Note after my visit to the regional training board.

The board runs welding courses at several technical colleges and will tender for small six-axis robot arms. Each stands on a table in a teaching cell, welds with an arc torch, and does light handling between lessons. Plan on 200 arms a year. Price and ten years' upkeep are scored together, so this is a middle-priced product. Wear parts must be open-market items.

What they need:
- Payload 5 kg, with its centre up to 50 mm ahead of the tool face and 50 mm off the tool's axis.
- The wrist's centre reaches at least 520 mm from the waist axis.
- The waist turns at least 300 degrees. Waist, shoulder and elbow run at 130 degrees a second or more, the three wrist joints at 200.
- The tool returns to a taught point within 0.1 mm.
- The cells are narrow: shoulder and arm no more than 220 mm wide. Two people carry the arm, so under 27 kg.
- The tables have four M10 threads on a 134 mm square. Torches and grippers fit ISO 9409-1-31.5-4-M5.
- Our control cabinet stays as it is: 230 V, and 1250 W of motors in all.
- Spatter, grinding dust and fume every day, indoors. About 1500 hours a year.
- If power fails, arm and tool stay where they are. After a ten-week summer break the arm still knows its position.
- If control fails at full speed and load, waist, shoulder and elbow must be stopped by the arm itself.
- College technicians change the drives' wear parts with hand tools, with the arm on its table.

The board will measure one arm before it accepts a lot.

On our side: we are a small machine builder with a local foundry. There is no money for hard tooling, and two fitters assemble everything at the bench.

## Design

**What 5 kg asks of each joint**

I put the elbow 260 mm from the shoulder, and the wrist's centre 290 mm along the forearm and 30 mm off the elbow axis. The shoulder stands 28 mm ahead of the waist. Stretched out, that gives 28 + 260 + √(290² + 30²) = 580 mm, 60 more than asked.

The tool face is 173 mm beyond the wrist's centre, so the load's centre is √(223² + 50²) = 229 mm from it and up to 780 mm from the shoulder: 5 × 9.81 × 0.78 = 38 N m. For the arm I estimate 5.3 kg at 0.13 m, 2.6 kg at 0.26 m and 4.8 kg at 0.52 m, another 38 N m. The holding torques are then:

- Shoulder: 76 N m, of 87 rated.
- Elbow: 38 N m, of 45.
- Roll and tilt: about 13 N m, of 18 and 16.
- Tool: 5 × 9.81 × 0.05 = 2.5 N m, of 5.4.

The waist only accelerates. With about 5.1 kg m² stretched out, its 204 N m peak gives 40 rad/s², before the rotors' share.

**Dividing 1250 W**

The cabinet's limit is shared as 400, 400, 200, 100, 100 and 50 W from waist to tool. Smaller motors fall short:

- 200 W at the shoulder gives 0.64 × 120 = 77 N m before losses. At 80% efficiency that is 61, against 76 needed.
- 100 W at the elbow gives 0.32 × 100 = 32 N m, against 38.
- At the waist the sealed reducer takes 0.5 N m at its input. A 200 W motor would leave (0.64 − 0.5) × 100 × 0.9 = 13 N m for continuous work, only 2.5 rad/s² with the arm stretched out; the 400 W motor leaves 69, and I rate the joint at 67.

The first three joints reach 180, 150 and 180 degrees a second at 3000 rpm.

**Fitting the motors inside 220 mm**

The simplest shoulder has its motor on the axis. With its brake that motor is 118 mm long. From its seat, 54 mm off the middle, it would reach 172 mm, and the shoulder would be 268 mm wide. So the motors of shoulder, elbow and tilt lie across their links and drive through toothed belts under the left covers. Shoulder and arm come to 192 mm.

**Forks, with a way through for the leads**

A one-sided shoulder would need a hollow reducer to pass the leads. The size 25 hollow unit is 110 mm across, and the arm's hub only 106. I use forks instead. A cup reducer, with no way through it but with its own crossed roller bearing, carries one side. A hollow steel journal in a ball bearing carries the other and lets the harness through a 38 mm bore (24 mm at the wrist). Leads looped outside would catch fixtures and spatter.

Waist and roll have room for hollow reducers. An acetal tube in each keeps the leads off the fast shaft.

**No play at the tool**

A planetary gearbox with 3 arcminutes of play would move the tool face 724 × 0.00087 = 0.6 mm at the shoulder alone. All six joints therefore have strain-wave reducers. Five have a belt ahead of the reducer, where the ratio divides the belt's error.

The reducers' torque is held by friction under the screws. At the shoulder's input flange, eight M4 at 46.5 mm with 4.5 kN each and a friction of 0.15 hold 251 N m, against a peak of 217. At the elbow's output, six M5 at 17 mm with about 7.3 kN each hold 112 N m, against 107. Margins this thin need controlled tightening. The elbow's 5% rests on an assumed friction: its slip torque must be measured, and a friction shim fitted if it falls short. Dowels clock both faces and back the screws up.

At shoulder and elbow the pulley is a bell over the bearing boss, so the belt runs in the outer bearing's plane. With 166 N on a bearing rated at 2.9 kN, life is (2900/166)³ × 10⁶ / (60 × 3000), or over 29,000 hours.

**Castings and shells for 200 a year**

Seven structural pieces are sand castings in A356; the wrist's nose and output ring are turned from 6061. Die casting needs tools that we can't pay for, and milling hollow links from billet wastes most of the metal. Sand asks for walls of about 5 mm, 1.2 degrees of draft and 2 mm of stock on machined faces. The hub webs are thicker than the walls that feed them, so the first castings should be sectioned for voids.

The eight outer covers are printed in PA12 powder, with walls of 2 to 2.5 mm. Moulds for that many shapes would not pay. Motor plates, bottom plate and connector plate are laser-cut steel. Shafts and journals are turned from C45, pulleys and bearing cartridges from 6061.

**Keeping dust out**

Printed covers are too limp to squeeze solid rubber between screws. They get 1.5 mm silicone sponge, and a foot under each screw stops the squeeze at 1 mm. The bottom and connector plates take solid silicone. Lip seals and O-rings keep grease in the reducers. A closed arm must shed its motor heat through the plates into the castings.

**Running into the end**

At shoulder and elbow a steel slide lies between two polyurethane buffers and is taken along by the moving hub. The shoulder drive's peak gives 217 / 0.0455 = 4.8 kN, or 15 MPa on a 20 × 16 mm buffer. The blow adds to that: stretched out, 4.6 kg m² at 150 degrees a second carry 16 J, or 3.2 kN on average over the slide's 5 mm, before the rotors' share. Whether the buffers bear both before the slide meets metal has to be worked out; if not, they and the travel must grow. The waist has a soft 10 mm pin in a polyurethane spring. A full-speed hit bends it, and it is renewed with the yoke taken off. The tilt joint runs a hardened pin against pads. Roll and tool have software limits only.

**Leads, earth and memory**

Each motor has a power lead and a signal lead, parted at couplers behind the connector plate. The four for tilt and tool part again under the elbow lid. Ten 4 mm leads and an earth strap fill about 38% of the 21 mm waist tube. Earth straps cross the first five joints without a coupler.

Absolute encoders keep their turn counts from a lithium cell in the base. Ten weeks at 0.3 mA take 0.5 Ah; a 3.6 V cell of size 2/3 A usually holds about 2. A whole year, less 1500 working hours, takes 7260 × 0.0003 = 2.2 Ah, so the cell must be renewed twice a year, once just before the break. A 0.47 F capacitor bridges a cell change: 0.47 × 0.5 / 0.0003 = 780 s.

**Building it and getting back in**

The waist reducer is bolted under the yoke, and the yoke onto the base. At each fork the drive enters from the left, the stop and journal from the right, then motor and belt. The roll drive and the wrist are built on the bench. Leads and covers come last.

Four belts are reached by taking off a cover or the lid; for the roll belt the elbow rack behind the lid comes off too, with its leads unplugged and the earth strap unscrewed. The waist belt is reached only from below. A side door would cut into the column that carries the whole arm, so I ask the board: may the waist's belt, reducer and stop pin be changed with the arm unbolted and laid on its table? If not, the base needs an open stand, whose height and stiffness have to be worked out.

A joint without its belt has no brake and can fall, so shoulder and elbow are first run to an end where their own weight presses them on the stop. As the belt is slackened, the link sinks 1.5 degrees onto its buffer and stays there:

- Shoulder: 75 degrees back from upright, with the elbow at 0. The arm presses back with 9.81 × (5.3 × 0.125 + 2.6 × 0.25 + 4.8 × 0.1) = 18 N m; a 5 kg load, at worst 0.12 m ahead of the shoulder, takes 6 off.
- Elbow: 42 degrees down, with the shoulder at 0 and the tool pointing forward. The forearm presses down with 9.81 × 4.8 × 0.21 = 10 N m, and a load adds to that.

At roll and tilt the tool comes off first. The output screws of a fork's reducer lie behind the journal; with both out, the buffer can't carry the link, which must be propped beforehand.

**Check against the brief**

- Payload: met on holding torque at every joint; the reducer bearings' tilting moments are still to be confirmed with suppliers.
- Reach: met, 580 mm against 520.
- Waist turn: met, 340 degrees against 300.
- Speeds: met, 150 or more at the main joints and 225 or more at the wrist, against 130 and 200. The wrist motors then run at 3750 to 4860 rpm, above their rated 3000, so continuous heating is to be tested.
- Return within 0.1 mm: to be tested.
- Width: met, 192 mm of 220. Mass: met, 24.1 kg of 27.
- Table and tool faces: met, 11 mm holes on 134 mm and four M5 on 31.5 mm. 230 V and 1250 W: met.
- Dust, fume and spatter: to be tested; if spatter burns the printed covers, they need metal shields.
- Ten years at 1500 hours: the shoulder and elbow input bearings pass; the tilt joint's input bearings and the life of the reducers are to be tested.
- Holding without power: met, with a brake on every motor. At the motors' rated torque they hold 1.27 × 120 = 152 N m at the shoulder against 76, 64 at the elbow against 38, and over 30 at roll and tilt against 13. Without one at the tool joint the drive only shorts the windings, and an off-centre tool sinks slowly. A brake that holds the motor's rated 0.16 N m gives 0.16 × 80 = 12.8 N m there, against 2.5. It takes 28 mm, and the wrist is that much longer, to keep the motor off the tilt reducer. It shares the tilt brake's output in the cabinet; whether the cabinet can feed a sixth brake is to be checked.
- Position after the break: met on cell capacity, with a fresh cell.
- Stops at full speed: not shown; buffers and waist pin must be worked out for the full blow, then tested. The elbow's buffer doesn't guard every pose: with the tool square to the forearm, the output ring meets the upper arm at 34 degrees down, before the buffer beyond 42. Only the controller keeps it off; if control fails there, the elbow is stopped metal on metal. The shoulder can likewise fold the wrist onto the yoke or the base. Both stay open: the elbow's lower stop must come before 34 degrees, and yoke and base need buffers.
- Wear parts on the table: missed for the waist's belt, reducer and stop pin, which need screws undone from below; met for the other four belts, at shoulder and elbow with the joint resting on its buffer. Input bearings and seals are pressed in, and the other five reducers come out only with their joints taken apart, so changing all these with hand tools is to be tested.
- Open-market parts: met for belts, bearings and shaft seals. Stop buffers and cover gaskets are our own, cut from stock bar and sheet; their drawings must go with each arm, so that any shop can cut them. The reducers' sizes are still to be confirmed with suppliers.
- Price and ten years' upkeep: not costed; parts, castings and wear parts, with twenty cells, must be priced before the tender.

The model that follows has no open stand, and can't be released before the board has agreed on the waist or the base has one, and the open points of the stops are settled.

design.py (build123d, millimetres) builds the pieces and their assembly, and ends with product, the parts list, where each made piece names the folder of its shop programs. Part 1 of 4:

FILE: design.py
"""Six-axis arm, 5 kg payload. It faces -x; the belts run on its left (-y), the harness on its right."""
import math
from functools import cache
from types import SimpleNamespace as Sizes

from build123d import *


# Skeleton
J2_AHEAD, J2_HEIGHT = 28, 385
ARM_LENGTH, ARM_LEAN = 260, 24.5
J4_OFFSET, FOREARM_LENGTH, J4_SEAM = 30, 290, 85
FOREARM_RISE, TOOL_RISE = 4.5, 3
J2 = (-J2_AHEAD, J2_HEIGHT)
J3 = (ARM_LENGTH * math.sin(math.radians(ARM_LEAN)), ARM_LENGTH * math.cos(math.radians(ARM_LEAN)))

# Rated and peak torque (N m), speed (degrees a second), turns of the reducer's input for one of the joint, range from the pose as drawn.
# J2 runs from 125 forward of upright to 75 back; J3 ends before the rolled forearm can meet the upper arm.
# The controller sets the limits, and keeps the wrist off the base and the upper arm where J2 and J3 could fold it there.
J5_STRAIGHT = 90 + FOREARM_RISE - TOOL_RISE
AXES = {"J1": (67, 204, 180, -100, [-170, 170]), "J2": (87, 217, 150, -120, [-150, 50]), "J3": (45, 107, 180, -100, [-42, 158]),
        "J4": (18, 53, 225, 81, [-170, 170]), "J5": (16, 37, 225, -100, [J5_STRAIGHT - 110, J5_STRAIGHT + 110]), "J6": (5.4, 16, 360, -80, [-360, 360])}

# Castings and covers
WALL, STOCK, DRAFT = 5, 2, math.tan(math.radians(1.2))
COVER_WALL, GASKET, GASKET_SHEET = 2.5, 0.8, 1
SPONGE, SPONGE_SHEET, COVER_FOOT = 1, 1.5, 5.5  # the covers' gaskets are soft closed-cell silicone sponge; a foot under each screw sets their squeeze
LEAD_IN, PLAY, GRIP = 0.5, 0.04, 0.02  # bearings are a light press, and shoulders hold them both ways
SHAFT_GRIP, END_FLOAT = 0.005, 0.1  # the input shafts' seats are k5; a cartridge's shoulder is narrower than the spacer, so that the end screw clamps the inner rings only
PIN_PRESS = 0.03  # stop pins, diamond pins, and dowels in the cheeks, are driven into holes reamed this much under size

# Base. Outlines are corner circles (u, v, radius) in turn, counter-clockwise; a negative radius is hollow.
FOOT, FOOT_THICK, FOOT_CLIP, FOOT_PITCH, FOOT_HOLE = 172, 13.5, 18, 134, 11
COLUMN_FOOT_R, COLUMN_R, COLUMN_TOP_R, COLUMN_KNEE, BASE_TOP = 79, 82, 75, 147, 169
BOX_END, BOX_BLEND = 160, 8
BOX = [(0, 53, 42), (12, 53.5, 42), (43, 115, 12), (0, 116, 12), (-43, 115, 12), (-12, 53.5, 42)]
RIDGE = [(-26, 118, 8), (26, 118, 8), (9, 135, 6), (0, 135.5, 6), (-9, 135, 6)]

# Shoulder yoke and its covers
YOKE_FOOT, YOKE_GAP, YOKE_SIDE, YOKE_FACE, CHEEK_R = 170, 44, 68, 96, 56
YOKE_FRONT, YOKE_REAR, DRUM_BULGE, DRUM_SIDE, DRUM_BLEND = -57, 60, 18, 62, 8
CHEEK = [(YOKE_FRONT + 9, 159, 9), (YOKE_REAR - 9, 159, 9), (YOKE_REAR - 12, 303, 12), (92, 350, -50), (*J2, CHEEK_R), (YOKE_FRONT - 70, 300, -70)]
YOKE_ROOF = [(-90, 160, 8), (90, 160, 8), (78, 254, 8), (48, 293, 14), (22, 280, 40), (-49, 291, 8), (-85, 228, 8)]
SHOULDER_FACE = [(-12, 150, 8), (38, 150, 8), (35, 303, 10), (102, 368, -80), (-25, 382, 40), (-70, 280, -50)]
SHOULDER_BEVEL = 1.4
SHOULDER_STEPS = [(YOKE_FOOT + 1, YOKE_SIDE + 2), (199, 86), (231, 86), (284, YOKE_FACE + 0.5)]  # (z, y) up the cover's face
SHOULDER_SCREWS = [(-J2_AHEAD, 438), (-65.5, 347.5), (-50, 300), (-34, 179), (48, 179), (30.5, 368)]  # the first stands outside the cartridge's flange

# Upper arm and its covers, about the shoulder axis
HUB_R, HUB_SIDE, WEB_SIDE, FORK_GAP, FORK_SIDE, FORK_FACE, FORK_R = 53, 42, 41, 52, 79, 96, 52
FORK = [(66, 85, 25), (98, 64, 22), (13, 171, 150), (*J3, FORK_R), (-140, 180, -200)]
WEB = [(0, 0, HUB_R), (88, 0, -32), FORK[1], (116, 108.5, 37.5), (89, 98.5, 48.5), (-128, 214, -194)]
FORK_BEVEL, WEB_BLEND = 0.95, 2.5
ARM_SCREWS = [(102, 282.5), (61.5, 231), (66, 156), (59, 69), (145, 108), (157, 197)]

# Elbow, about the elbow axis
ELBOW_R, ELBOW_SIDE, ELBOW_HUB_R, ELBOW_CORNER = 46, 50, 41.5, 26
ELBOW_FRONT, ELBOW_REAR, LID_DEPTH, CHIN_THICK = -67, 43, 27, 9
ELBOW_BELLY = [(ELBOW_FRONT - STOCK, -45), (-35, -54), (3, -57), (ELBOW_REAR + STOCK, -51)]  # (x, z)

# Forearm and its covers, about the wrist axis
ROOT_END, ROOT_R, ROOT_START, ROOT_NECK = FOREARM_LENGTH - J4_SEAM, 48, 168, (118, 36)
WRIST_GAP, BELT_SIDE, HARNESS_SIDE, FOREARM_FACE, FOREARM_R, FOREARM_WALL_AT = 35, 52, 43, 64, 42.5, 74
FOREARM = [(0, 0, FOREARM_R), (72, -437, -400), (146, -10, 30), (165, -26, 8), (165, 26, 8), (146, 10, 30), (72, 437, -400)]
FOREARM_TOP = [(0, 0, 23), (72, -419.5, -400), (138, -16, 5), (142, -16, 4), (142, 16, 4), (138, 16, 5), (72, 419.5, -400)]
FOREARM_SCREWS = [(-34.25, 0), (65, 32.5), (65, -32.5), (167, 29), (167, -29)]  # the first lies on the cartridge's bolt circle

# Wrist, about the wrist axis; the tool points to -z
DRUM_R, DRUM_HALF, BARREL_D, BARREL_END, NOSE_END, BARREL_BLEND = 41.5, 33.5, 69, 107, 141, 2
RING_D, RING_TOP, TOOL_FACE, LUG_D, LUG_TIP, LUG_AT = 58, 143, 173, 7, 44, 162
LUG_SEAT, LUG_SCREW = RING_D / 2 - 0.5, 4
BOX_HALF, BOX_OUT, BOX_FROM, BOX_TO = 16, 48, 66, 129
BARREL_SPIGOT, NOSE_WALL, NOSE_BOLTS = 65, (113, 126), (60, 4, 25)
NOSE_SEAT, RING_SEAT = 128.5, 156
MOTOR_SEAL = Sizes(bore=33, cord=1.5, wide=2, deep=1.2)  # an O-ring in a groove under the J6 motor's flange keeps the reducer's grease in
BOX_SCREWS, BOX_SEAT, BOX_FLAT = [(-11.5, -86), (11.5, -86), (0, -117)], 41, 31
ISO_PITCH, ISO_RECESS, ISO_PIN = 31.5, 20, 5  # ISO 9409-1-31.5-4-M5

# Zero marks, a pair across the gap of each joint: (radius, angle) on the link that turns, and the joint's angle at which the pair lines up. J6 has the lug under the side box.
MARK_WIDE, MARK_DEEP, J1_MARK_R, J2_MARK, J3_MARK, J4_MARK, J5_MARK = 2, 3, 77, (62.5, 50), (60, 180), (45, 200), (5, 26, 39)  # at J5 the slot's width, and its ends on drum and cheek
MARK_POSE = {"J2": -ARM_LEAN, "J3": ARM_LEAN - FOREARM_RISE}

# Metric screws: pitch, clearance hole, head diameter, key
METRIC = {3: (0.5, 3.4, 5.5, 2.5), 4: (0.7, 4.5, 7, 3), 5: (0.8, 5.5, 8.5, 4), 6: (1, 6.6, 10, 5)}

# Servo motors by frame, with shaft seals; holes and circles are (diameter, count, thread, first angle)
FRAME_60 = Sizes(square=60, corner=6, flange=7, pilot=50, pilot_high=3, bolts=(70, 4, 4, 45), shaft=14, out=30, key=(5, 20), brake=27, encoder=23, cap=54)
FRAME_40 = Sizes(square=40, corner=4, flange=5, pilot=30, pilot_high=2.5, bolts=(46, 4, 3, 45), shaft=8, out=25, key=(3, 16), brake=28, encoder=19, cap=37)
MOTORS = {400: (FRAME_60, 68, True), 200: (FRAME_60, 51, True), 100: (FRAME_40, 48, True), 50: (FRAME_40, 34, True)}  # watts: frame, stator length, brake

# Strain-wave units with crossed roller bearing and an output seal
# Sizes 25 and 20 have the full-length high-torque cup and are bolted through the circular spline, so that the cartridge is their flange; 17 and 14 have the short cup.
CUP_25 = Sizes(d=85, length=46, spline=32, bolts=(76, 12, 4, 15), out=60, out_thick=4, out_bolts=(42, 8, 6, 0), pin=4, shaft=12, key=4, seal=66, recess=3)
CUP_20 = Sizes(d=70, length=36, spline=25.5, bolts=(62, 8, 4, 0), out=48, out_thick=4, out_bolts=(34, 6, 5, 0), pin=4, shaft=12, key=4, seal=53, recess=3)
CUP_17 = Sizes(d=62, length=27, spline=22, bolts=(55, 6, 3, 30), out=38, out_thick=4, out_bolts=(27, 6, 4, 0), pin=3, shaft=8, key=2, seal=46, recess=3)
CUP_14 = Sizes(d=54, length=24, spline=18, bolts=(48, 8, 3, 0), out=48, out_thick=7.5, out_bolts=(42, 6, 3, 30), pin=3, shaft=8, key=3, seal=38, recess=0)
HAT_25 = Sizes(d=110, flange=10, pilot=90, pilot_high=7, bolts=(102, 12, 4, 15), out=85, length=34, out_bolts=(76, 12, 4, 15), pin=4, shaft=38, bore=29, ends=(-7, 50), tube=(24, 21, 54, 46))
HAT_17 = Sizes(d=80, flange=8, pilot=64, pilot_high=7, bolts=(74, 12, 3, 0), out=60, length=28, out_bolts=(52, 12, 3, 15), pin=3, shaft=25, bore=19, ends=(-22, 27.5), tube=(17, 14, 39, 32))
PILOT, CUP_BAND, CUP_ROOM = 2, 8, 1  # depth of the recess that centres an output, how far a cup unit's outside is ground to size, and the gap round it in a hub

# Belt stages. An HTD groove is (root radius, depth, tip radius), its flanks open by FLANK; a belt's tooth is (radius, height), and its cords lie cord outside the pulley.
FLANK = 6


def pulley_of(belt, teeth, **blank):
    return Sizes(**belt, **blank, teeth=teeth, d=round(teeth * belt["pitch"] / math.pi - 2 * belt["cord"], 2))


BELT_5M = dict(pitch=5, cord=0.57, groove=(1.6, 2.16, 0.48), tooth=(1.49, 2.06), wide=11, belt=10, back=1.7)
BELT_3M = dict(pitch=3, cord=0.38, groove=(0.93, 1.25, 0.3), tooth=(0.87, 1.17), wide=7, belt=6, back=1.2)
HTD_5, HTD_3 = pulley_of(BELT_5M, 24, rim=42, hub=26, hub_long=7, set=4), pulley_of(BELT_3M, 30, rim=32, hub=18, hub_long=6, set=3)
ROLL_PINION, ROLL_WHEEL = pulley_of(BELT_3M, 20, rim=22, hub=18, hub_long=6, set=3), pulley_of(BELT_3M, 32)

# Input shafts, with a lip seal (shaft, bore, width) between the reducer's grease and the bearings, and the journals opposite them
# length and teeth: how far from the reducer the outer bearing ends and the pulley's teeth begin. At J2 and J3 the pulley is a bell over the cartridge's boss, and the belt runs
# on the outer bearing's plane: 160 N of belt pull put 166 N on it (C = 2.9 kN), which gives an L10 of 29000 h at 3000 rpm.
LARGE_INPUT = Sizes(bearing=(12, 24, 6), seal=(16, 24, 3), length=23, teeth=15, boss=28, collar=(15.5, 2), seat=(10, 7), key=(3, 6), wave=(12, 18), wave_key=(4, 12), screw=4, washer=(15, 1.2), belt=HTD_5)
SMALL_INPUT = Sizes(bearing=(10, 19, 5), seal=(13, 19, 3), length=15.5, teeth=16.5, boss=26, collar=(12.8, 1.5), seat=(8, 6.5), key=(2, 6), wave=(8, 12), wave_key=(2, 8), screw=3, washer=(12, 1), belt=HTD_3)
LARGE_JOURNAL = Sizes(bearing=(45, 58, 7), body=60, reach=12, flange=(76, 4), bolts=(68, 6, 4, 0), bore=38)
SMALL_JOURNAL = Sizes(bearing=(30, 42, 7), body=44, reach=9.5, flange=(58, 3), bolts=(51, 4, 3, 45), bore=24)
SEAL_ROOM, SEAL_SUNK, DOWEL_DEEP, DRUM_SEAL = 4, 0.5, 6, (CUP_17.d, 70, 4)
DOWEL_FLOAT = 0.25  # how far a dowel can lie off its place, each way, in a slot that only clocks
SEAL_LEAD = (2, 1.75)  # the seal goes on back first, over a cone of 30 degrees: how far under the land's diameter it starts, and its length

# Stops of the forked joints. Each is met OVERRUN degrees past a limit; a groove is (width, depth).
# J2 and J3: a steel slide lies across the right cheek, under the cover, between two polyurethane buffers (width, height, thickness). Its finger (width, length) reaches through
# the cheek, and is taken along by the end of an arc groove in the shoulder's hub, or by a lug on the elbow's. Two shoulder screws guide it, and free it and its buffers.
SHOULDER_STOP, ELBOW_STOP = Sizes(finger=(9, 14.5), groove=(10, 7), buffer=(20, 16, 15)), Sizes(finger=(13, 14), groove=(14, 3.5), buffer=(20, 13, 15))
SLIDE = Sizes(at=56, wide=29, stem=15, bar=(74, 5.8), pitch=60, travel=5, floor=3, squeeze=0.2, play=0.2)
GUIDE_SCREW = Sizes(shoulder=(6.5, 6), thread=(5, 9.5), head=(10, 4.5), key=3)  # ISO 7379; the shoulder is longer than the bar is thick, so that the slide stays free
ELBOW_LUG = (10, 10.5)  # its radius, and how many degrees beyond the groove's end it stands
# J5: a hardened pin (diameter, length) in the right cheek runs in the hub's groove and meets a polyurethane pad square on, with 19 MPa at the drive's peak; the groove's end backs the pad.
WRIST_STOP, OVERRUN = Sizes(pin=(10, 16), groove=(12, 7)), 1.5

# The three forked joints: cheek's inner face, the floors that carry the flanges, the hub's side, the web that the output drives, the stop's radius and angle
SHOULDER = Sizes(axis="J2", tilt=0, unit=CUP_25, input=LARGE_INPUT, journal=LARGE_JOURNAL, gap=YOKE_GAP, floor=54, far=54, hub=HUB_SIDE, spigot=3, flange=(100, 6), bolts=(93, 8, 4, 22.5), web=10,
                 watts=400, centres=117.5, toward=-70, motor_floor=54, stop=SHOULDER_STOP, stop_at=(45.5, -72))
ELBOW = Sizes(axis="J3", tilt=FOREARM_RISE, unit=CUP_20, input=LARGE_INPUT, journal=LARGE_JOURNAL, gap=FORK_GAP, floor=62, far=62, hub=ELBOW_SIDE, spigot=3, flange=(86, 6), bolts=(78.5, 8, 4, 22.5), web=7,
              watts=200, centres=132.5, toward=-97, motor_floor=62, stop=ELBOW_STOP, stop_at=(49, -90))
WRIST = Sizes(axis="J5", tilt=TOOL_RISE - FOREARM_RISE, unit=CUP_17, input=SMALL_INPUT, journal=SMALL_JOURNAL, gap=WRIST_GAP, floor=42, far=HARNESS_SIDE, hub=DRUM_HALF, spigot=7, flange=(75, 4),
              bolts=(68.5, 6, 3, 30), web=6, watts=100, centres=117, toward=0, motor_floor=35, stop=WRIST_STOP, stop_at=(32, 90))
PLATE_60 = Sizes(frame=FRAME_60, rim=[(-24, -24, 6), (24, -24, 6), (40, -11, 6), (40, 11, 6), (24, 24, 6), (-24, 24, 6), (-40, 11, 6), (-40, -11, 6)],
                 slots=[(39, -11), (39, 11), (-39, 11), (-39, -11)], along=0, screw=4, thick=4)
PLATE_40 = Sizes(frame=FRAME_40, rim=[(-16, -16, 5), (16, -16, 5), (28, -9, 5), (28, 9, 5), (16, 16, 5), (-16, 16, 5), (-28, 9, 5), (-28, -9, 5)],
                 slots=[(27.5, -9), (27.5, 9), (-27.5, 9), (-27.5, -9)], along=0, screw=3, thick=3)
SLOT_TRAVEL, HUB_LONG, DRAW = 3, 10, 0.3  # a shaft ends short of its hub by DRAW, so that the end screw clamps

# Waist
DECK, DECK_ARCH, J1_SEAT, J1_CENTRES, J1_MOTOR_FACE, BASE_MOUTH_R, SKIRT_R, YOKE_FLOOR = 158, 160, 166, 40, 123, 74.5, 69, 8
J1_FLANGE = J1_SEAT + HAT_25.length
TUBE_RELIEF = 1  # a ring holds the cable tube's flange this far off the end of the fast shaft
J1_PLATE = Sizes(frame=FRAME_60, rim=[(-24, -24, 6), (-14, -37, 5), (2, -37, 5), (14, -36, -6), (24, -24, 5.5), (24, 24, 5.5), (14, 36, -6), (2, 37, 5), (-14, 37, 5), (-24, 24, 6)],
                 slots=[(-12.5, -37), (0.5, -37), (0.5, 37), (-12.5, 37)], along=0, screw=4, thick=4)
BOTTOM_D, BOTTOM_AT, BOTTOM_THICK, BOTTOM_BOLTS = 166, 2, 1.5, (158, 6, 3, 30)
FOOT_DOWELS = [(-76, -48), (76, 48)]

# The waist's stop: a soft steel pin (diameter, length, how far it stands above the deck) is seated under a polyurethane spring (diameter, bore, height).
# A rib in the yoke meets it one degree past the limit; at speed the pin bends into the spring, and is then renewed.
J1_STOP, J1_PIN, J1_SPRING, STOP_BOSS = (-56.5, 0), (10, 40, 8), (25, 10.5, 16), 4.5
STOP_RIB, STOP_RIB_HIGH, STOP_WEB = [(56.5, 0, 3.5), (75, 0, 9)], 11, [(64, 0, 5.4), (75, 0, 8.7)]

# Connector plate. The two sockets differ in shell, gender, insert and key; contacts are (circle, count) and their diameter.
PANEL_AT, PANEL_THICK, PANEL_SCREWS = BOX_END + GASKET, 3, [(-46, 118), (46, 118), (-47.5, 85), (47.5, 85), (-28, 22), (28, 22)]
POWER_SOCKET = Sizes(at=(23, 60), shell=28, flange=36, pitch=28, key=90, contacts=[(0, 1), (9.6, 6), (19.2, 12)], contact=1.6, male=True)
SIGNAL_SOCKET = Sizes(at=(-23, 60), shell=24, flange=32, pitch=25, key=210, contacts=[(0, 1), (5.6, 6), (11.2, 12), (16.8, 18)], contact=1, male=False)
SOCKETS, SOCKET_DEEP = (POWER_SOCKET, SIGNAL_SOCKET), 18
BOARD, BOARD_AT, BOARD_PITCH, STANDOFF = (76, 32, 1.6), (0, 102), (68, 24), 8
BOARD_PLUG, CELL_AT, CELL_PEGS = (PANEL_AT + PANEL_THICK - STANDOFF - BOARD[2] - 6, -32), (-3, 0), 16.95  # holder for a 2/3 A cell

# In-line couplers part every lead behind the connector plate, and the wrist's leads again under the elbow lid; their plugs pass the cable tubes one by one
COUPLER = Sizes(d=9, thread=0.5, hole=9.4, flange=11, nut=2, plug=21, tail=11, pitch=12)
RACK_THICK, BASE_RACK_AT, BASE_RACK_SIDE, BASE_RACK_FOOT, RACK_LEGS = 5, 111, 34, 36, [(0, 44), (0, 76)]
ELBOW_RACK_AT, ELBOW_RACK_SCREWS, RACK_EAR = (50, 31), [(-32, 31), (32, 31)], 3  # (x, z) of the elbow's row, which stands outside the housing's mouth, plugs upward

# Protective earth. A bar with a terminal for each conductor is screwed to two bare bosses in the rear box; x of their face, (y, z) of its screws, its (length, height, depth).
# The connector plate has a stud, and each link an M4 screw on a bare seat: (place, the angles at which its ring terminals point).
EARTH_BAR = Sizes(seat=116, screws=[(-33, 115), (33, 115)], size=(76, 6.5, 9), ways=9, pitch=6, hole=4)
EARTH_AT, ARM_EARTH_SEAT, TOOTHED_WASHER, TERMINAL, TERMINAL_LONG = (0, 28), 64, 0.5, 0.8, 15
YOKE_EARTH, ARM_EARTH, FOREARM_EARTH, WRIST_EARTH = ((-8, 207), (100, 150)), ((136, 132), (235, 185)), ((44, -17), (65, 115)), ((-4, 4), (-76,))
ELBOW_EARTHS = [((35.5, -19), (90,)), ((-30, 43), (50,))]

# Forearm roll
J4_FACE, J4_CENTRES, J4_ASIDE, SADDLE_THICK, ROOT_WEB = 1 - J4_SEAM, 47.7, 10.5, 20, 7
J4_MOTOR = (J4_ASIDE, J4_OFFSET - math.sqrt(J4_CENTRES ** 2 - J4_ASIDE ** 2))
J4_OUTPUT = FOREARM_LENGTH + J4_FACE - HAT_17.length
J4_PLATE = Sizes(frame=FRAME_40, rim=[(-16, -16, 4.5), (16, -16, 4.5), (26, -5.5, -5.5), (23.5, 7, 5), (15.5, 26, 5), (-16, 16, 4.5), (-24, -10.5, 5.5)],
                 slots=[(23.5, 7), (15.5, 25.5), (-24, -10.5)], along=90, screw=3, thick=4)
J4_MOTOR_FACE = ELBOW_FRONT + SADDLE_THICK + J4_PLATE.thick
SADDLE = [(-24, -10.5, 5), (-14, -16, 5), (14, -14.5, 6), (26, -5.5, -5.5), (23.5, 7, 5), (15.5, 25.5, 5), (0, 0, -13.5), (-19.5, -6, 4)]
KEY_WAY = 4  # half the channel along which a hex key passes the J3 web to the motor plate's lowest screw
CHIN_SCREWS, MOUNT_DOWELS, LID_SCREWS = [(-36, -23), (36, -23)], [(-38.5, 8), (38.5, 8)], [(-27, 59), (27, 59), (-36, -31), (36, -31)]
PLUG_D, PLUG_BARB = 60, 0.8

# Harness clamps: loop's middle, its bore, where the screw lies. Three are on the right cheeks, one on a spacer in the wrist drum, and two on the elbow's rack.
YOKE_CLAMP, ARM_CLAMP, FOREARM_CLAMP = ((-15, 296), 16, (-30, 296)), ((104, 152), 16, (119, 152)), ((72, 16), 12, (72, 4))
WRIST_CLAMP, CLAMP_SPACER, CLIP_THICK = ((14.5, 0), 9, (3.5, 0)), (6, 6), 1.2
COIL_CLAMP, COIL_CLAMP_X, FEED_CLAMP, FEED_CLAMP_Y = ((-6.5, 42), 12, (5.5, 42)), 16, ((20, 14.5), 16, (20, 29.5)), 17


# ---------------------------------------------------------------- Outlines and bodies
def side(y, way=-1):
    """The plane at y that looks toward -y or +y."""
    return Plane((0, y, 0), x_dir=(-way, 0, 0), z_dir=(0, way, 0))


def turned_by(points, angle, about=(0, 0)):
    c, s = math.cos(math.radians(angle)), math.sin(math.radians(angle))
    return [(about[0] + u * c - v * s, about[1] + u * s + v * c, *rest) for u, v, *rest in points]


def circle_of(d, count, start=0, about=(0, 0)):
    return [turned_by([(d / 2, 0)], start + 360 * k / count, about)[0] for k in range(count)]


def oblong(w, h, r, at=(0, 0), angle=0):
    return turned_by([(a * (w / 2 - r), b * (h / 2 - r), r) for a, b in ((-1, -1), (1, -1), (1, 1), (-1, 1))], angle, at)


def bends(corners, inset=0):
    """For each corner circle: where the outline meets it, the middle of its arc, where it leaves, and the radius."""
    rings, normals, found = [(Vector(u, v), r - inset) for u, v, r in corners], [], []
    for (a, ra), (b, rb) in zip(rings, rings[1:] + rings[:1]):
        normals.append((b - a).normalized().rotate(Axis.Z, -math.degrees(math.acos((ra - rb) / (b - a).length))))
    for (centre, r), before, after in zip(rings, normals[-1:] + normals, normals):
        turn = math.degrees(math.atan2(after.Y, after.X) - math.atan2(before.Y, before.X))
        turn = turn % 360 if r > 0 else -(-turn % 360)
        found.append((centre + before * r, centre + before.rotate(Axis.Z, turn / 2) * r, centre + after * r, r))
    return found


def outline(corners, inset=0):
    if len(corners) == 1:
        return Wire.make_circle(corners[0][2] - inset, Plane((*corners[0][:2], 0)))
    arcs, edges = bends(corners, inset), []
    for arc, following in zip(arcs, arcs[1:] + arcs[:1]):
        edges += [Edge.make_three_point_arc(*arc[:3]), Edge.make_line(arc[2], following[0])]
    return Wire(edges)


def slab(corners, levels):
    """An outline of the XZ plane, lofted across the robot through (y, inset) levels."""
    return Solid.make_loft([side(y) * outline(corners, inset) for y, inset in levels], ruled=True)


def drafted(corners, y0, y1, true_at, inset=0):
    """A slab that is fullest at the parting, y = 0, and true to its outline at true_at from there."""
    return slab(corners, [(y, inset + (abs(y) - true_at) * DRAFT) for y in ([y0, 0, y1] if y0 * y1 < 0 else [y0, y1])])


def prism(plane, corners, start, end, inset=0):
    return Solid.extrude(Face(plane.offset(start) * outline(corners, inset)), plane.z_dir * (end - start))


def peg(at, r, y0, y1, taper=2 * DRAFT):
    """A round boss across the robot, of radius r at y1 and wider toward y0."""
    foot, high = Plane((at[0], y0, at[1]), x_dir=(0.6, 0, -0.8), z_dir=(0, y1 - y0, 0)), abs(y1 - y0)
    return Solid.make_cone(r + taper * high, r, high, foot) if taper else Solid.make_cylinder(r, high, foot)


def spun(points, axis=Axis.Z):
    """A profile of (radius, place along the axis) revolved about Z or X."""
    return Solid.revolve(Face(Wire.make_polygon([(r, 0, a) if axis == Axis.Z else (a, 0, r) for r, a in points])), 360, axis)


def block(x0, x1, y0, y1, z0, z1):
    return Solid.make_box(x1 - x0, abs(y1 - y0), z1 - z0, Plane((x0, min(y0, y1), z0)))


def flat_edges(shape, y):
    return [e for e in shape.edges() if abs(e.bounding_box().min.Y - y) < 0.01 and abs(e.bounding_box().max.Y - y) < 0.01]


# ---------------------------------------------------------------- Machined features
# Each cuts the piece being built, and is listed in CUTS for the piece's programs. A face is (the way it looks, its coordinate).
CUTS = []


def sketch_plane(face):
    looks, at = face
    plane = {"X": Plane.YZ.offset(at), "Y": Plane.XZ.offset(-at), "Z": Plane.XY.offset(at)}[looks[1]]
    return plane, 1 if looks in ("+X", "-Y", "+Z") else -1


def raised(face, by):
    return face[0], face[1] + (by if face[0][0] == "+" else -by)


def on(face, point=(0, 0)):
    """The place of a point on a face, with z pointing out of the metal."""
    plane, out = sketch_plane(face)
    return Plane(plane.from_local_coords(point), x_dir=plane.x_dir, z_dir=plane.z_dir * out).location


def bolts(pattern, about=(0, 0)):
    d, count, _, start = pattern
    return circle_of(d, count, start, about)


def pin_of(pattern, about=(0, 0)):
    """The dowel that clocks a bolt circle lies midway between two bolts."""
    d, count, _, start = pattern
    return circle_of(d, 1, start + 180 / count + 360 / count * (count // 4), about)


def pins_of(pattern, about=(0, 0)):
    [(u, v)] = pin_of(pattern)
    return [(about[0] + k * u, about[1] + k * v) for k in (1, -1)]


def sink(kind, face, points, profile, **sizes):
    CUTS.append(dict(kind=kind, face=face, points=list(points), **sizes))
    tool = spun([(0, profile[0][1]), *profile, *[(0, profile[-1][1])] * bool(profile[-1][0])])
    add([on(face, point) * tool for point in points], mode=Mode.SUBTRACT)


def skim(face, corners, rise=STOCK + 1, band=None, levels=1):
    """Mills flat down to the face inside an outline; with band, the metal lies only that far in from it."""
    CUTS.append(dict(kind="skim", face=face, corners=corners, rise=rise, band=band, levels=levels))
    plane, out = sketch_plane(face)
    add(prism(plane, corners, 0, out * rise), mode=Mode.SUBTRACT)


def bore(face, at, d, depth, cored=0, through=False, fit=True, in_line=False):
    """With in_line it is finished from the far side, together with the bore that it must line up with."""
    lead = LEAD_IN * fit
    mouth = [(d / 2 + lead, 0.01), (d / 2, 0.01 - lead)] if fit else [(d / 2, 0.01)]
    sink("bore", face, [at], [*mouth, (d / 2, -depth - 0.5 * through)], d=d, depth=depth, cored=cored, through=through, fit=fit, in_line=in_line)


def drill(face, points, d, depth, rise=0):
    sink("drill", face, points, [(d / 2, rise + 0.01), (d / 2, -depth - 0.5)], d=d, depth=depth, rise=rise)


def counterbore(face, points, d, rise):
    """A flat seat on the face, sunk from rise above it."""
    sink("counterbore", face, points, [(d / 2, rise), (d / 2, 0)], d=d, rise=rise)


def tap(face, points, size, depth, through=False):
    pitch = METRIC[size][0]
    core, floor = (size - pitch) / 2, -depth - 2 * pitch
    profile = [(size / 2, -depth - 0.5)] if through else [(size / 2, -depth), (core, -depth), (core, floor), (0, floor - core * math.tan(math.radians(20)))]
    sink("tap", face, points, [(size / 2, 0.01), *profile], d=size, depth=depth, through=through)


def ream(face, points, d, depth, through=False):
    profile = [(d / 2, -depth - 0.5)] if through else [(d / 2, -depth), (d / 2 - 0.1, -depth), (d / 2 - 0.1, -depth - 1), (0, -depth - 1 - (d / 2 - 0.1) * math.tan(math.radians(20)))]
    sink("ream", face, points, [(d / 2, 0.01), *profile], d=d, depth=depth, through=through)


def slot(face, ends, width, depth):
    """Slots as wide as their cutter, each between two points."""
    CUTS.append(dict(kind="slot", face=face, ends=ends, d=width, depth=depth))
    plane, out = sketch_plane(face)
    add([prism(plane, [(*a, width / 2), (*b, width / 2)], -out * depth, out * 0.01) for a, b in ends], mode=Mode.SUBTRACT)


def pin_slot(face, points, d, depth, through=False, centre=(0, 0)):
    """Slots that point at the pilot or dowel which centres the piece; their flanks are finished to slip over a dowel of diameter d."""
    width, (plane, out) = d + PLAY, sketch_plane(face)
    slots = [turned_by([(way * DOWEL_FLOAT, 0, width / 2) for way in (-1, 1)], math.degrees(math.atan2(v - centre[1], u - centre[0])), (u, v)) for u, v in points]
    CUTS.append(dict(kind="pin_slot", face=face, points=points, slots=slots, d=width, depth=depth, through=through))
    add([prism(plane, ends, -out * (depth + 0.5 * through), out * 0.01) for ends in slots], mode=Mode.SUBTRACT)


def groove(face, r, start, end, width, depth):
    """An arc about the origin, with round ends."""
    def rim(angle, out=0, ahead=0):
        return turned_by([(r + out * width / 2, ahead * width / 2)], angle)[0]
    middle, (plane, out) = (start + end) / 2, sketch_plane(face)
    arcs = [(rim(start, 1), rim(middle, 1), rim(end, 1)), (rim(end, 1), rim(end, 0, 1), rim(end, -1)), (rim(end, -1), rim(middle, -1), rim(start, -1)), (rim(start, -1), rim(start, 0, -1), rim(start, 1))]
    wall = Wire([Edge.make_three_point_arc(*arc) for arc in arcs])
    CUTS.append(dict(kind="groove", face=face, r=r, angles=(start, end), d=width, depth=depth, wall=wall))
    add(Solid.extrude(Face(plane.offset(-out * depth) * wall), plane.z_dir * out * (depth + 0.01)), mode=Mode.SUBTRACT)


def recess(face, d, hole, depth, what="relief round the hub"):
    """A ring about the origin."""
    CUTS.append(dict(kind="recess", face=face, d=d, hole=hole, depth=depth, what=what))
    add(on(face) * ring(d, hole, -depth, 0.01), mode=Mode.SUBTRACT)


def tier(corners, z0, z1):
    """One step of a piece that is milled from the block; it stands on the face that is nearer to z = 0."""
    CUTS.append(dict(kind="tier", face=("+Z", z0) if z0 >= 0 else ("-Z", z1), corners=corners, high=z1 - z0))
    add(prism(Plane.XY, corners, z0, z1))


def zero_slot(face, r0, r1, angle, depth, about=(0, 0)):
    slot(face, [turned_by([(r0, 0), (r1, 0)], angle, about)], MARK_WIDE, depth)


def zero_hole(joint, axis, r, angle):
    """The mark in the left cheek's rim; angle is that of its mate on the link that turns."""
    (x, z), (u, v) = turned_by([(r, 0)], angle - joint.tilt - MARK_POSE[joint.axis], axis)[0], axis
    mouth = Plane((x, -joint.gap - 3.5, z), z_dir=(x - u, 0, z - v))
    CUTS.append(dict(kind="spot", mouth=mouth, d=MARK_WIDE, depth=MARK_DEEP))
    add(mouth * spun([(0, 2), (MARK_WIDE / 2, 2), (MARK_WIDE / 2, -MARK_DEEP), (0, -MARK_DEEP - 0.3 * MARK_WIDE)]), mode=Mode.SUBTRACT)


def disc_face(face, at, d, far=False):
    """A seat under an overhang, faced with a disc cutter; with far it is the far side of a wall, reached through its bore."""
    sink("disc", face, [at], [(d / 2, 0), (d / 2, -STOCK - 1)] if far else [(d / 2, STOCK + 1), (d / 2, 0)], d=d, far=far)


def turn(outside, inside=(), edge=LEAD_IN):
    """A turned body about z. Both lists give (diameter, from, to) in rising z; outer corners are chamfered. A fourth size is the diameter to which that length tapers."""
    def chain(steps, out):
        points = []
        for k, (d, z0, z1, *taper) in enumerate(steps):
            if taper:
                points.append((taper[0] / 2, z1))
                continue
            for z, other, way in ((z0, k - 1, 1), (z1, k + 1, -1)):
                step = out * (d - steps[other][0]) / 2 if 0 <= other < len(steps) else 9
                c = min(edge, step / 2, (z1 - z0) / 3) if d and step > 0 else 0
                points += [(d / 2 - out * c, z), (d / 2, z + way * c)][::way] if c else [(d / 2, z)]
        return points
    outer, inner = chain(outside, 1), chain(inside or [(0, outside[0][1], outside[-1][2])], -1)
    CUTS.append(dict(kind="turn", outer=outer, inner=inner))
    add(spun(outer + inner[::-1]))


# ---------------------------------------------------------------- Outer forms
def base_form():
    half, ridge = FOOT / 2, FOOT / 2 * DRAFT
    quarter = [(half + ridge, 0), (half, half - FOOT_CLIP), (half - FOOT_CLIP, half)]
    plan = quarter + [(-u, v) for u, v in quarter[::-1]]
    with BuildPart() as base:
        with BuildSketch(Plane.XY.offset(-STOCK)):
            Polygon(*plan, *[(-u, -v) for u, v in plan[1:-1]], align=None)
        extrude(amount=40)
        with BuildSketch(Plane.YZ):  # the foot's top falls away from the parting
            Polygon((-half - 1, -STOCK), (half + 1, -STOCK), (half + 1, FOOT_THICK), (0, FOOT_THICK + ridge), (-half - 1, FOOT_THICK), align=None)
        extrude(amount=FOOT, both=True, mode=Mode.INTERSECT)
        with BuildSketch(Plane.XZ) as column:
            Polygon((0, 2), (COLUMN_FOOT_R + 4, 2), (COLUMN_FOOT_R + 4, FOOT_THICK - 0.5), (COLUMN_FOOT_R, FOOT_THICK + 4), (COLUMN_R, COLUMN_KNEE),
                    (COLUMN_TOP_R, BASE_TOP), (COLUMN_TOP_R - 0.6, BASE_TOP + STOCK), (0, BASE_TOP + STOCK), align=None)
            fillet(column.vertices().filter_by_position(Axis.Y, FOOT_THICK + 1, COLUMN_KNEE + 1), 6)
        revolve(axis=Axis.Z)
        with BuildPart() as box:  # the rear box, blended into the column
            lean = (COLUMN_R - COLUMN_FOOT_R) / (COLUMN_KNEE - FOOT_THICK - 4)
            add(Solid.make_cone(COLUMN_FOOT_R - lean * (FOOT_THICK + 6) - 0.1, COLUMN_R - lean * 4 - 0.1, COLUMN_KNEE - 2, Plane((0, 0, -2), x_dir=(-1, 0, 0))))
            add(prism(Plane.YZ, BOX, 30, BOX_END + STOCK))
            fillet(box.edges() - box.edges().filter_by(GeomType.LINE) - box.edges().filter_by(GeomType.CIRCLE), BOX_BLEND)
        add(prism(Plane.YZ, RIDGE, 30, BOX_END + STOCK))
        add(slab(oblong(44, 34, 3, (half - 24, 21)), [(-42, 1), (0, 0), (42, 1)]))  # web between box and foot
        add(slab(oblong(10, 7, 2, (-COLUMN_TOP_R + 1, BASE_TOP - 1.5)), [(-3, 0.5), (0, 0), (3, 0.5)]))  # zero mark
    return base.part


def yoke_drum(inset=0):
    """The body between the cheeks: bowed front and rear under a sloping roof."""
    front, rear, half = YOKE_FRONT + inset, YOKE_REAR - inset, DRUM_SIDE
    with BuildPart() as drum:
        with BuildSketch(Plane.XY.offset(YOKE_FOOT - STOCK)):
            with BuildLine():
                ThreePointArc((front + 1, half), (front - DRUM_BULGE, 0), (front + 1, -half))
                Line((front + 1, -half), (rear - 1, -half))
                ThreePointArc((rear - 1, -half), (rear + DRUM_BULGE - 2, 0), (rear - 1, half))
                Line((rear - 1, half), (front + 1, half))
            make_face()
        extrude(amount=160)
        (x1, z1, r), (x0, z0, _) = YOKE_ROOF[-2:]
        slope = [*YOKE_ROOF[:2], (2 * YOKE_REAR, 2 * z1 - z0, r), (2 * x1 - x0, 2 * z1 - z0, r), YOKE_ROOF[-1]]  # the roof's front, which is blended into the bow
        add(drafted(slope, -half - 1, half + 1, YOKE_GAP, inset), mode=Mode.INTERSECT)
        fillet(drum.edges().filter_by(GeomType.ELLIPSE), DRUM_BLEND - inset)
        add(drafted(YOKE_ROOF, -half - 1, half + 1, YOKE_GAP, inset), mode=Mode.INTERSECT)
    return drum.part


def yoke_form():
    with BuildPart() as yoke:
        add(yoke_drum())
        for way in (-1, 1):
            add(drafted(CHEEK, way * YOKE_GAP, way * (YOKE_SIDE + STOCK), YOKE_SIDE))
        split(bisect_by=Plane.XY.offset(YOKE_FOOT - STOCK))
        add(slab(oblong(10, 6, 2, (YOKE_FRONT - DRUM_BULGE + 2, YOKE_FOOT + 1.5)), [(-3, 0.5), (0, 0), (3, 0.5)]))  # zero mark
    return yoke.part


def shoulder_cover_form(wall=0):
    rim, face = YOKE_SIDE + SPONGE - bool(wall), YOKE_FACE - wall
    with BuildPart() as cover:
        add(slab(SHOULDER_FACE, [(-face, wall / 3), (-YOKE_SIDE + 2, wall / 3 - SHOULDER_BEVEL * (face - YOKE_SIDE + 2))]))
        fillet(flat_edges(cover.part, -face), 12 - wall)
        add(slab(CHEEK, [(-rim, wall), (-YOKE_FACE - 2, wall + 0.6)]), mode=Mode.INTERSECT)
        (low, _), *_, (high, out) = SHOULDER_STEPS
        with BuildSketch(Plane.YZ):
            Polygon((0, low + wall), *[(1.1 * wall - y, z + wall * (z == low)) for z, y in SHOULDER_STEPS], (-out - 9, high + 30), (-out - 9, 460), (0, 460), align=None)
        extrude(amount=120, both=True, mode=Mode.INTERSECT)
    return cover.part


def arm_middle(inset=0):
    """The cranked web, which flares into the fork."""
    with BuildPart() as middle:
        add(drafted(WEB, inset - WEB_SIDE, WEB_SIDE - inset, WEB_SIDE, inset - 0.05))
        fillet(flat_edges(middle.part, inset - WEB_SIDE) + flat_edges(middle.part, WEB_SIDE - inset), WEB_BLEND)
        for way in (-1, 1):
            steps = [(WEB_SIDE - inset - WEB_BLEND, -16.5), (WEB_SIDE - inset, -9), (WEB_SIDE - inset + 1.5, -4.5), (WEB_SIDE - inset + 4.5, -2), (FORK_GAP + 1, -0.8)]
            add(slab(FORK, [(way * y, inset + out) for y, out in steps]))
        add(drafted(WEB, -FORK_GAP, FORK_GAP, WEB_SIDE, inset), mode=Mode.INTERSECT)
    return middle.part


def arm_form():
    with BuildPart() as arm:
        add(arm_middle())
        for way in (-1, 1):
            add(drafted(FORK, way * FORK_GAP, way * (FORK_SIDE + STOCK), FORK_SIDE))
            add(peg((0, 0), HUB_R - 0.5, way * (WEB_SIDE - WEB_BLEND), way * (HUB_SIDE + STOCK)))
    return arm.part


def arm_cover_form(wall=0):
    rim, face = FORK_SIDE + SPONGE, FORK_FACE - wall
    with BuildPart() as cover:
        add(slab(FORK, [(-rim + bool(wall), wall), (-rim - 2, wall + 0.1), (-face, wall / 3 + FORK_BEVEL * (FORK_FACE - rim - 2))]))
        fillet(flat_edges(cover.part, -face), 7 - wall)
    return cover.part


def elbow_section(belly):
    """The housing seen along the forearm, as (y, z) corners."""
    y, z = ELBOW_R - ELBOW_CORNER - 1, belly + ELBOW_CORNER
    return [(0, J4_OFFSET, ELBOW_R), (-y, z + 1, ELBOW_CORNER), (0, z, ELBOW_CORNER), (y, z + 1, ELBOW_CORNER)]


def elbow_body(inset=0):
    return Solid.make_loft([Plane.YZ.offset(x) * outline(elbow_section(belly), inset) for x, belly in ELBOW_BELLY])


def elbow_lugs():
    low, high = groove_ends(ELBOW)
    return [turned_by([(ELBOW.stop_at[0], 0)], angle)[0] for angle in (low - ELBOW_LUG[1], high + ELBOW_LUG[1])]


def elbow_form():
    with BuildPart() as elbow:
        add(elbow_body())
        for way in (-1, 1):
            add(peg((0, 0), ELBOW_HUB_R - 0.5, way * 25, way * (ELBOW_SIDE + STOCK), DRAFT))
        add([peg(at, ELBOW_LUG[0], 25, ELBOW_SIDE + STOCK, DRAFT) for at in elbow_lugs()])  # stop lugs
    return elbow.part


def lid_form(wall=0):
    rim, shape = ELBOW_REAR + SPONGE, elbow_section(ELBOW_BELLY[-1][1])
    with BuildPart() as lid:
        add(Solid.make_loft([Plane.YZ.offset(rim - bool(wall)) * outline(shape, wall), Pos(0, 0, -8.5) * Plane.YZ.offset(rim + LID_DEPTH - wall) * outline(shape, 14.5 + wall / 2)], ruled=True))
        fillet(lid.faces().sort_by(Axis.X)[-1].edges(), 9 - wall)
    return lid.part


def forearm_form():
    with BuildPart() as forearm:
        add(drafted(FOREARM, -BELT_SIDE - STOCK, HARNESS_SIDE + STOCK, BELT_SIDE))
        add(spun([(0, ROOT_NECK[0]), ROOT_NECK[::-1], (ROOT_R, ROOT_START), (ROOT_R, ROOT_END + STOCK), (0, ROOT_END + STOCK)], Axis.X))
    return forearm.part


def forearm_cover_form(seat, wall=0):
    """Both covers stand out equally far; the one on the thin cheek is the deeper."""
    rim, face = seat + SPONGE, FOREARM_FACE - wall
    with BuildPart() as cover:
        add(Solid.make_loft([side(-rim + bool(wall)) * outline(FOREARM, wall), side(-rim - 3 + wall * 0.8) * outline(FOREARM, wall + 0.05),
                             side(-face) * outline(FOREARM_TOP, wall / 4)], ruled=True))
        if not wall:
            fillet(flat_edges(cover.part, -face), 3.5)
    return cover.part

def wrist_form():
    with BuildPart() as wrist:
        add(drafted([(0, 0, DRUM_R)], -DRUM_R, DRUM_R, DRUM_HALF))
        with Locations((0, 0, -BARREL_END - STOCK)):
            Cylinder(BARREL_D / 2, BARREL_END + STOCK - 10, rotation=(0, 0, 45), align=(Align.CENTER, Align.CENTER, Align.MIN))
        fillet(wrist.edges(Select.NEW), BARREL_BLEND)
        Box(4 * DRUM_R, 2 * (DRUM_HALF + STOCK), 4 * BARREL_END, mode=Mode.INTERSECT)
    return wrist.part


def wrist_box_plan():
    return oblong(2 * BOX_HALF, BOX_TO - BOX_FROM, 4.5, (0, -(BOX_FROM + BOX_TO) / 2))


def wrist_box_form(wall=0):
    foot = BOX_FLAT + SPONGE - bool(wall)
    with BuildPart() as box:
        add(prism(Plane.YZ, wrist_box_plan(), foot, BOX_OUT - wall, wall))
        fillet(box.faces().sort_by(Axis.X)[-1].edges(), 3 - wall)
        split(bisect_by=Plane((BOX_OUT - wall, 0, -BOX_FROM - 12 - wall / 2), z_dir=(-1, 0, -1)))
    return box.part


# ---------------------------------------------------------------- Castings: the pattern's form, the core, and the piece as machined
def output_at(joint):
    """y of a forked joint's output face."""
    return joint.unit.length + joint.spigot - joint.floor


def motor_at(joint, axis):
    return turned_by([(joint.centres, 0)], joint.toward, axis)[0]


def plate_of(joint):
    return PLATE_40 if joint is WRIST else PLATE_60


def stop_pin_at(joint, axis):
    r, angle = joint.stop_at
    return turned_by([(r, 0)], angle, axis)[0]


def groove_ends(joint):
    """The angles of the two ends of the hub's groove; at J5 the pads lie there."""
    (r, angle), (low, high), stop = joint.stop_at, AXES[joint.axis][4], joint.stop
    ahead = (stop.pin[0] + stop.groove[0] if joint is WRIST else stop.finger[1] - stop.groove[0]) / 2
    beyond = OVERRUN + 2 * math.degrees(math.asin(ahead / 2 / r))
    return angle + joint.tilt + low - beyond, angle + joint.tilt + high + beyond


def across_stop(joint, axis, near, far, long, r):
    """A rectangle that lies along a stop's slide, from near to far off the joint's axis."""
    return turned_by(oblong(far - near, long, r, ((near + far) / 2, 0)), joint.stop_at[1], axis)


def beside_stop(joint, axis, pitch):
    """Two points on the slide's line, pitch apart."""
    return turned_by([(SLIDE.at, -pitch / 2), (SLIDE.at, pitch / 2)], joint.stop_at[1], axis)


def slide_seat(joint):
    """y of the face that a stop's slide runs on."""
    return joint.gap + SLIDE.floor + joint.stop.buffer[1] + SLIDE.play


def clamp_seat(joint):
    """The harness crosses the slide, so its clip stands as high, or as high as the cheek's rim."""
    return min(slide_seat(joint) + SLIDE.bar[1], YOKE_SIDE if joint is SHOULDER else FORK_SIDE)


def buffer_pocket(joint, axis):
    """Its round corners centre the buffers, which have room to bulge at their sides."""
    wide, _, thick = joint.stop.buffer
    return across_stop(joint, axis, SLIDE.at - SLIDE.wide / 2, SLIDE.at + SLIDE.wide / 2, SLIDE.stem + 2 * (thick - SLIDE.squeeze), (SLIDE.wide - wide) / 2)


def harness_pads(joint, axis, floor, clip):
    """Raised seats in the right cheek for the journal, the stop and the harness clip."""
    boss = across_stop(joint, axis, joint.journal.flange[0] / 2 - 4, SLIDE.at + SLIDE.wide / 2 + 4, SLIDE.bar[0], 8)
    top, middle = slide_seat(joint) + STOCK, beside_stop(joint, axis, 0)[0]
    hollow = turned_by(oblong(SLIDE.wide - 2 * STOCK, SLIDE.stem + 2 * joint.stop.buffer[2] - 2 * STOCK - 1, 4), joint.stop_at[1], middle)
    return [peg(axis, joint.journal.flange[0] / 2 - 0.2, floor - 1, joint.far + STOCK), slab(boss, [(floor - 1, -0.8), (top, 0)]) - slab(hollow, [(floor, 0.8), (top + 1, 0)]),
            peg(clip[2], 5, floor - 1, clamp_seat(joint) + STOCK)]


def machine_stop(joint, axis, clip):
    (r, _), (wide, _), seat, floor = joint.stop_at, joint.stop.groove, slide_seat(joint), joint.gap + SLIDE.floor
    flange, long, (size, thread) = joint.journal.flange[0] / 2, SLIDE.stem + 2 * SLIDE.travel, GUIDE_SCREW.thread
    skim(("+Y", seat), across_stop(joint, axis, flange - 6, SLIDE.at + SLIDE.wide / 2 + 5, SLIDE.bar[0] + 3, 6))
    skim(("+Y", joint.far), [(*axis, flange + 0.5)], seat - joint.far + STOCK + 1, band=17)
    skim(("+Y", floor), buffer_pocket(joint, axis), seat - floor, levels=3)
    if r - wide / 2 < SLIDE.at - SLIDE.wide / 2:  # the stem runs in a bay of the pocket's inner wall, which stays shut against dust
        skim(("+Y", floor), across_stop(joint, axis, r - wide / 2, r + wide / 2, long, 3.5), seat - floor, levels=3)
    skim(("+Y", joint.gap - 0.5), across_stop(joint, axis, r - wide / 2, r + wide / 2, long, 3.5), SLIDE.floor + 0.6)
    tap(("+Y", seat), beside_stop(joint, axis, SLIDE.pitch), size, thread + 2 * METRIC[size][0])
    skim(("+Y", clamp_seat(joint)), [(*clip[2], 7)])
    tap(("+Y", clamp_seat(joint)), [clip[2]], 3, 6)


def tray(corners, floor, rim, way, inset=WALL):
    """The hollow in a cheek, with draft and a broken inside corner."""
    return slab(corners, [(way * floor, inset + 2.2), (way * (floor + 1.6), inset + 0.6), (way * (rim + STOCK + 1), inset - 0.1)])


def drive_pads(joint, axis, floor, r):
    """Raised seats in the left cheek for the cartridge and the motor plate."""
    lobes = [turned_by(oblong(22, 35, 6, (along, 0)), joint.toward, motor_at(joint, axis)) for along in (-36, 36)]
    return [peg(axis, r, 1 - floor, -joint.floor - STOCK), *[slab(lobe, [(1 - floor, -1), (-joint.motor_floor - STOCK, 0)]) for lobe in lobes]]


def cheek_cores(joint, axis, reach):
    """Cored openings for cartridge, motor and journal, run out as prints."""
    frame = plate_of(joint).frame
    return [peg(axis, joint.unit.d / 2 - STOCK, 1 - joint.gap, -reach, 0), peg(axis, joint.journal.body / 2 - STOCK, joint.gap - 1, reach, 0),
            prism(side(0), oblong(frame.square + 5, frame.square + 3, frame.corner + 5, motor_at(joint, axis), joint.toward), joint.gap - 8, reach)]


def machine_cheeks(joint, axis, rim):
    left, motor, right = ("-Y", -joint.floor), ("-Y", -joint.motor_floor), ("+Y", joint.far)
    plate, journal, at = plate_of(joint), joint.journal, motor_at(joint, axis)
    skim(left, [(*axis, joint.flange[0] / 2 + 0.5)], rim - joint.floor + 1, band=14)
    bore(left, axis, joint.unit.d, joint.floor - joint.gap, joint.unit.d - 2 * STOCK, through=True)
    tap(left, bolts(joint.bolts, axis), joint.bolts[2], joint.floor - joint.gap, through=True)
    ream(left, pins_of(joint.bolts, axis), joint.unit.pin - PIN_PRESS, joint.floor - joint.gap, through=True)
    skim(motor, turned_by([(u, v, r + 2.5) for u, v, r in plate.rim], joint.toward, at), band=20)
    frame = plate.frame
    skim(raised(motor, -frame.flange - 1.5), oblong(frame.square + SLOT_TRAVEL + 1, frame.square + 1, frame.corner + 0.5, at, joint.toward), frame.flange + 2, band=4)  # room for the motor's flange to slide
    bore(right, axis, journal.body, joint.far - joint.gap, journal.body - 2 * STOCK, through=True, in_line=True)
    tap(right, bolts(journal.bolts, axis), journal.bolts[2], joint.far - joint.gap, through=True)
    tap(motor, turned_by(plate.slots, joint.toward, at), plate.screw, 6 if joint is WRIST else 9.2, through=joint is WRIST)


def hub_pocket(joint):
    """The reducer's room in a hub as it is cast, with stock on wall and floor."""
    return peg((0, 0), joint.unit.d / 2 + CUP_ROOM - STOCK - 0.4, -joint.hub - STOCK - 1, output_at(joint) - PILOT - STOCK, DRAFT)


def hub_core(joint):
    return peg((0, 0), joint.journal.bearing[1] / 2 - 2 * STOCK, joint.hub - 14, joint.hub + 25, 0)


def machine_hub(joint, radius):
    unit, (_, outer, wide), web = joint.unit, joint.journal.bearing, output_at(joint)
    right, inner = ("+Y", joint.hub), ("+Y", web + joint.web)
    skim(("-Y", -joint.hub), [(0, 0, radius)], band=radius - unit.d / 2 + STOCK)
    skim(("-Y", web - PILOT), [(0, 0, unit.d / 2 - STOCK)])
    bore(("-Y", -joint.hub), (0, 0), unit.d + 2 * CUP_ROOM, joint.hub + web - PILOT, unit.d - 2 * STOCK, fit=False)
    bore(("-Y", web - PILOT), (0, 0), unit.out, PILOT)
    drill(("-Y", web), bolts(unit.out_bolts), METRIC[unit.out_bolts[2]][1], joint.web + STOCK)
    ream(("-Y", web), pin_of(unit.out_bolts), unit.pin, joint.web + STOCK, through=True)
    skim(right, [(0, 0, radius)], band=radius - outer / 2 + 5)
    bore(right, (0, 0), outer - GRIP, wide, outer - 4 * STOCK)
    bore(raised(right, -wide), (0, 0), outer - 4, 3, outer - 4 * STOCK, through=True, fit=False)
    groove(right, joint.stop_at[0], *groove_ends(joint), *joint.stop.groove)
    skim(inner, [(0, 0, (unit.out_bolts[0] + METRIC[unit.out_bolts[2]][2] + (3.5 if joint is WRIST else 1.5)) / 2)])


def casting(form, core):
    """Starts a machined piece from what the mould leaves."""
    add(form)
    add(core, mode=Mode.SUBTRACT)


@cache
def base_mould():
    with BuildPart() as core:
        add(spun([(0, -30), (BASE_MOUTH_R, -30), (BASE_MOUTH_R, FOOT_THICK + 4), (COLUMN_R - WALL + 0.3, COLUMN_KNEE - 2), (COLUMN_R - WALL - 1, DECK_ARCH - 7), (COLUMN_R - WALL - 4, DECK_ARCH - 3),
                  (HAT_25.out / 2 + 6, DECK_ARCH), (HAT_25.out / 2 + 2, DECK - STOCK), (27, DECK - STOCK), (27, BASE_TOP + 25), (0, BASE_TOP + 25)]))
        add(prism(Plane.YZ, BOX, 40, BOX_END + STOCK + 1, WALL - 0.3))
        add(prism(Plane.YZ, [(-20, 112, 8), (20, 112, 8), (6, 131, 5), (-6, 131, 5)], 60, BOX_END - WALL))
        shelf = J1_MOTOR_FACE + J1_PLATE.thick
        add([block(20, 47.5, way * 32, way * 80, shelf - STOCK, shelf + 8) for way in (-1, 1)], mode=Mode.SUBTRACT)
        floor, tip = BASE_TOP - J1_SPRING[2], BASE_TOP + J1_PIN[2] - J1_PIN[1]
        for d, z in ((J1_SPRING[0], floor - STOP_BOSS), (J1_PIN[0] + 2, tip)):  # the stop pin's boss
            add(prism(Plane.XY, [(*J1_STOP, d / 2 + STOP_BOSS), (-COLUMN_R, 0, d / 2 + 1)], z, BASE_TOP), mode=Mode.SUBTRACT)
        add(prism(Plane.XY, [(*J1_STOP, J1_SPRING[0] / 2 - STOCK)], floor + STOCK, BASE_TOP + STOCK + 1))
        add([prism(Plane.YZ, [(*at, 5.5)], BOX_END - 13, BOX_END + STOCK + 2) for at in PANEL_SCREWS], mode=Mode.SUBTRACT)
        add([prism(Plane.YZ, [(y, z, 5), (y, z + 9, 5)], EARTH_BAR.seat - 12, EARTH_BAR.seat + STOCK) for y, z in EARTH_BAR.screws], mode=Mode.SUBTRACT)
        add(block(BOX_END + STOCK, BOX_END + 30, -60, 60, 5, 146))
        add(block(-FOOT / 2 - 6, FOOT / 2 + 6, -FOOT / 2 - 4, FOOT / 2 + 4, -31, -STOCK))
        add(spun([(0, BASE_TOP + STOCK), (COLUMN_R, BASE_TOP + STOCK), (COLUMN_R, BASE_TOP + 26), (0, BASE_TOP + 26)]))
    return base_form(), core.part


def make_base():
    under, top, rear, half = ("-Z", 0), ("+Z", BASE_TOP), ("+X", BOX_END), FOOT_PITCH / 2
    shelf, recess = ("-Z", J1_MOTOR_FACE + J1_PLATE.thick), ("-Z", BOTTOM_AT + BOTTOM_THICK + GASKET)
    with BuildPart() as base:
        casting(*base_mould())
        skim(under, oblong(FOOT + 12, FOOT + 8, 10), band=46)
        skim(recess, [(0, 0, BOTTOM_D / 2 + 0.25)], recess[1] + 0.5, band=10)
        tap(recess, bolts(BOTTOM_BOLTS), BOTTOM_BOLTS[2], 7)
        drill(under, [(a * half, b * half) for a, b in ((-1, -1), (1, -1), (1, 1), (-1, 1))], FOOT_HOLE, FOOT_THICK + 1.5)
        ream(under, FOOT_DOWELS, 6, 8)
        for way in (-1, 1):
            skim(shelf, oblong(30, 16, 5.5, (J1_CENTRES - 6.5, way * 36)))
        tap(shelf, turned_by(J1_PLATE.slots, 0, (J1_CENTRES, 0)), J1_PLATE.screw, 8, through=True)
        counterbore(("-Z", DECK), bolts(HAT_25.out_bolts), 8, STOCK + 1)
        skim(top, [(0, 0, COLUMN_R + 1)], band=58)
        bore(top, (0, 0), HAT_25.out, BASE_TOP - J1_SEAT, 54)
        drill(("+Z", J1_SEAT), bolts(HAT_25.out_bolts), 4.5, J1_SEAT - DECK)
        ream(("+Z", J1_SEAT), pin_of(HAT_25.out_bolts), HAT_25.pin - PIN_PRESS, J1_SEAT - DECK + STOCK, through=True)
        bore(top, J1_STOP, J1_SPRING[0], J1_SPRING[2])
        ream(raised(top, -J1_SPRING[2]), [J1_STOP], J1_PIN[0] - PIN_PRESS, J1_PIN[1] - J1_PIN[2] - J1_SPRING[2], through=True)
        zero_slot(top, J1_MARK_R, J1_MARK_R + 3, 180, MARK_DEEP)
        skim(rear, oblong(120, 140, 10, (0, 76)), band=30)
        tap(rear, PANEL_SCREWS, 4, 9)
        for at in EARTH_BAR.screws:
            skim(("+X", EARTH_BAR.seat), [(*at, 7)])
        tap(("+X", EARTH_BAR.seat), EARTH_BAR.screws, 4, 8)
    return base.part
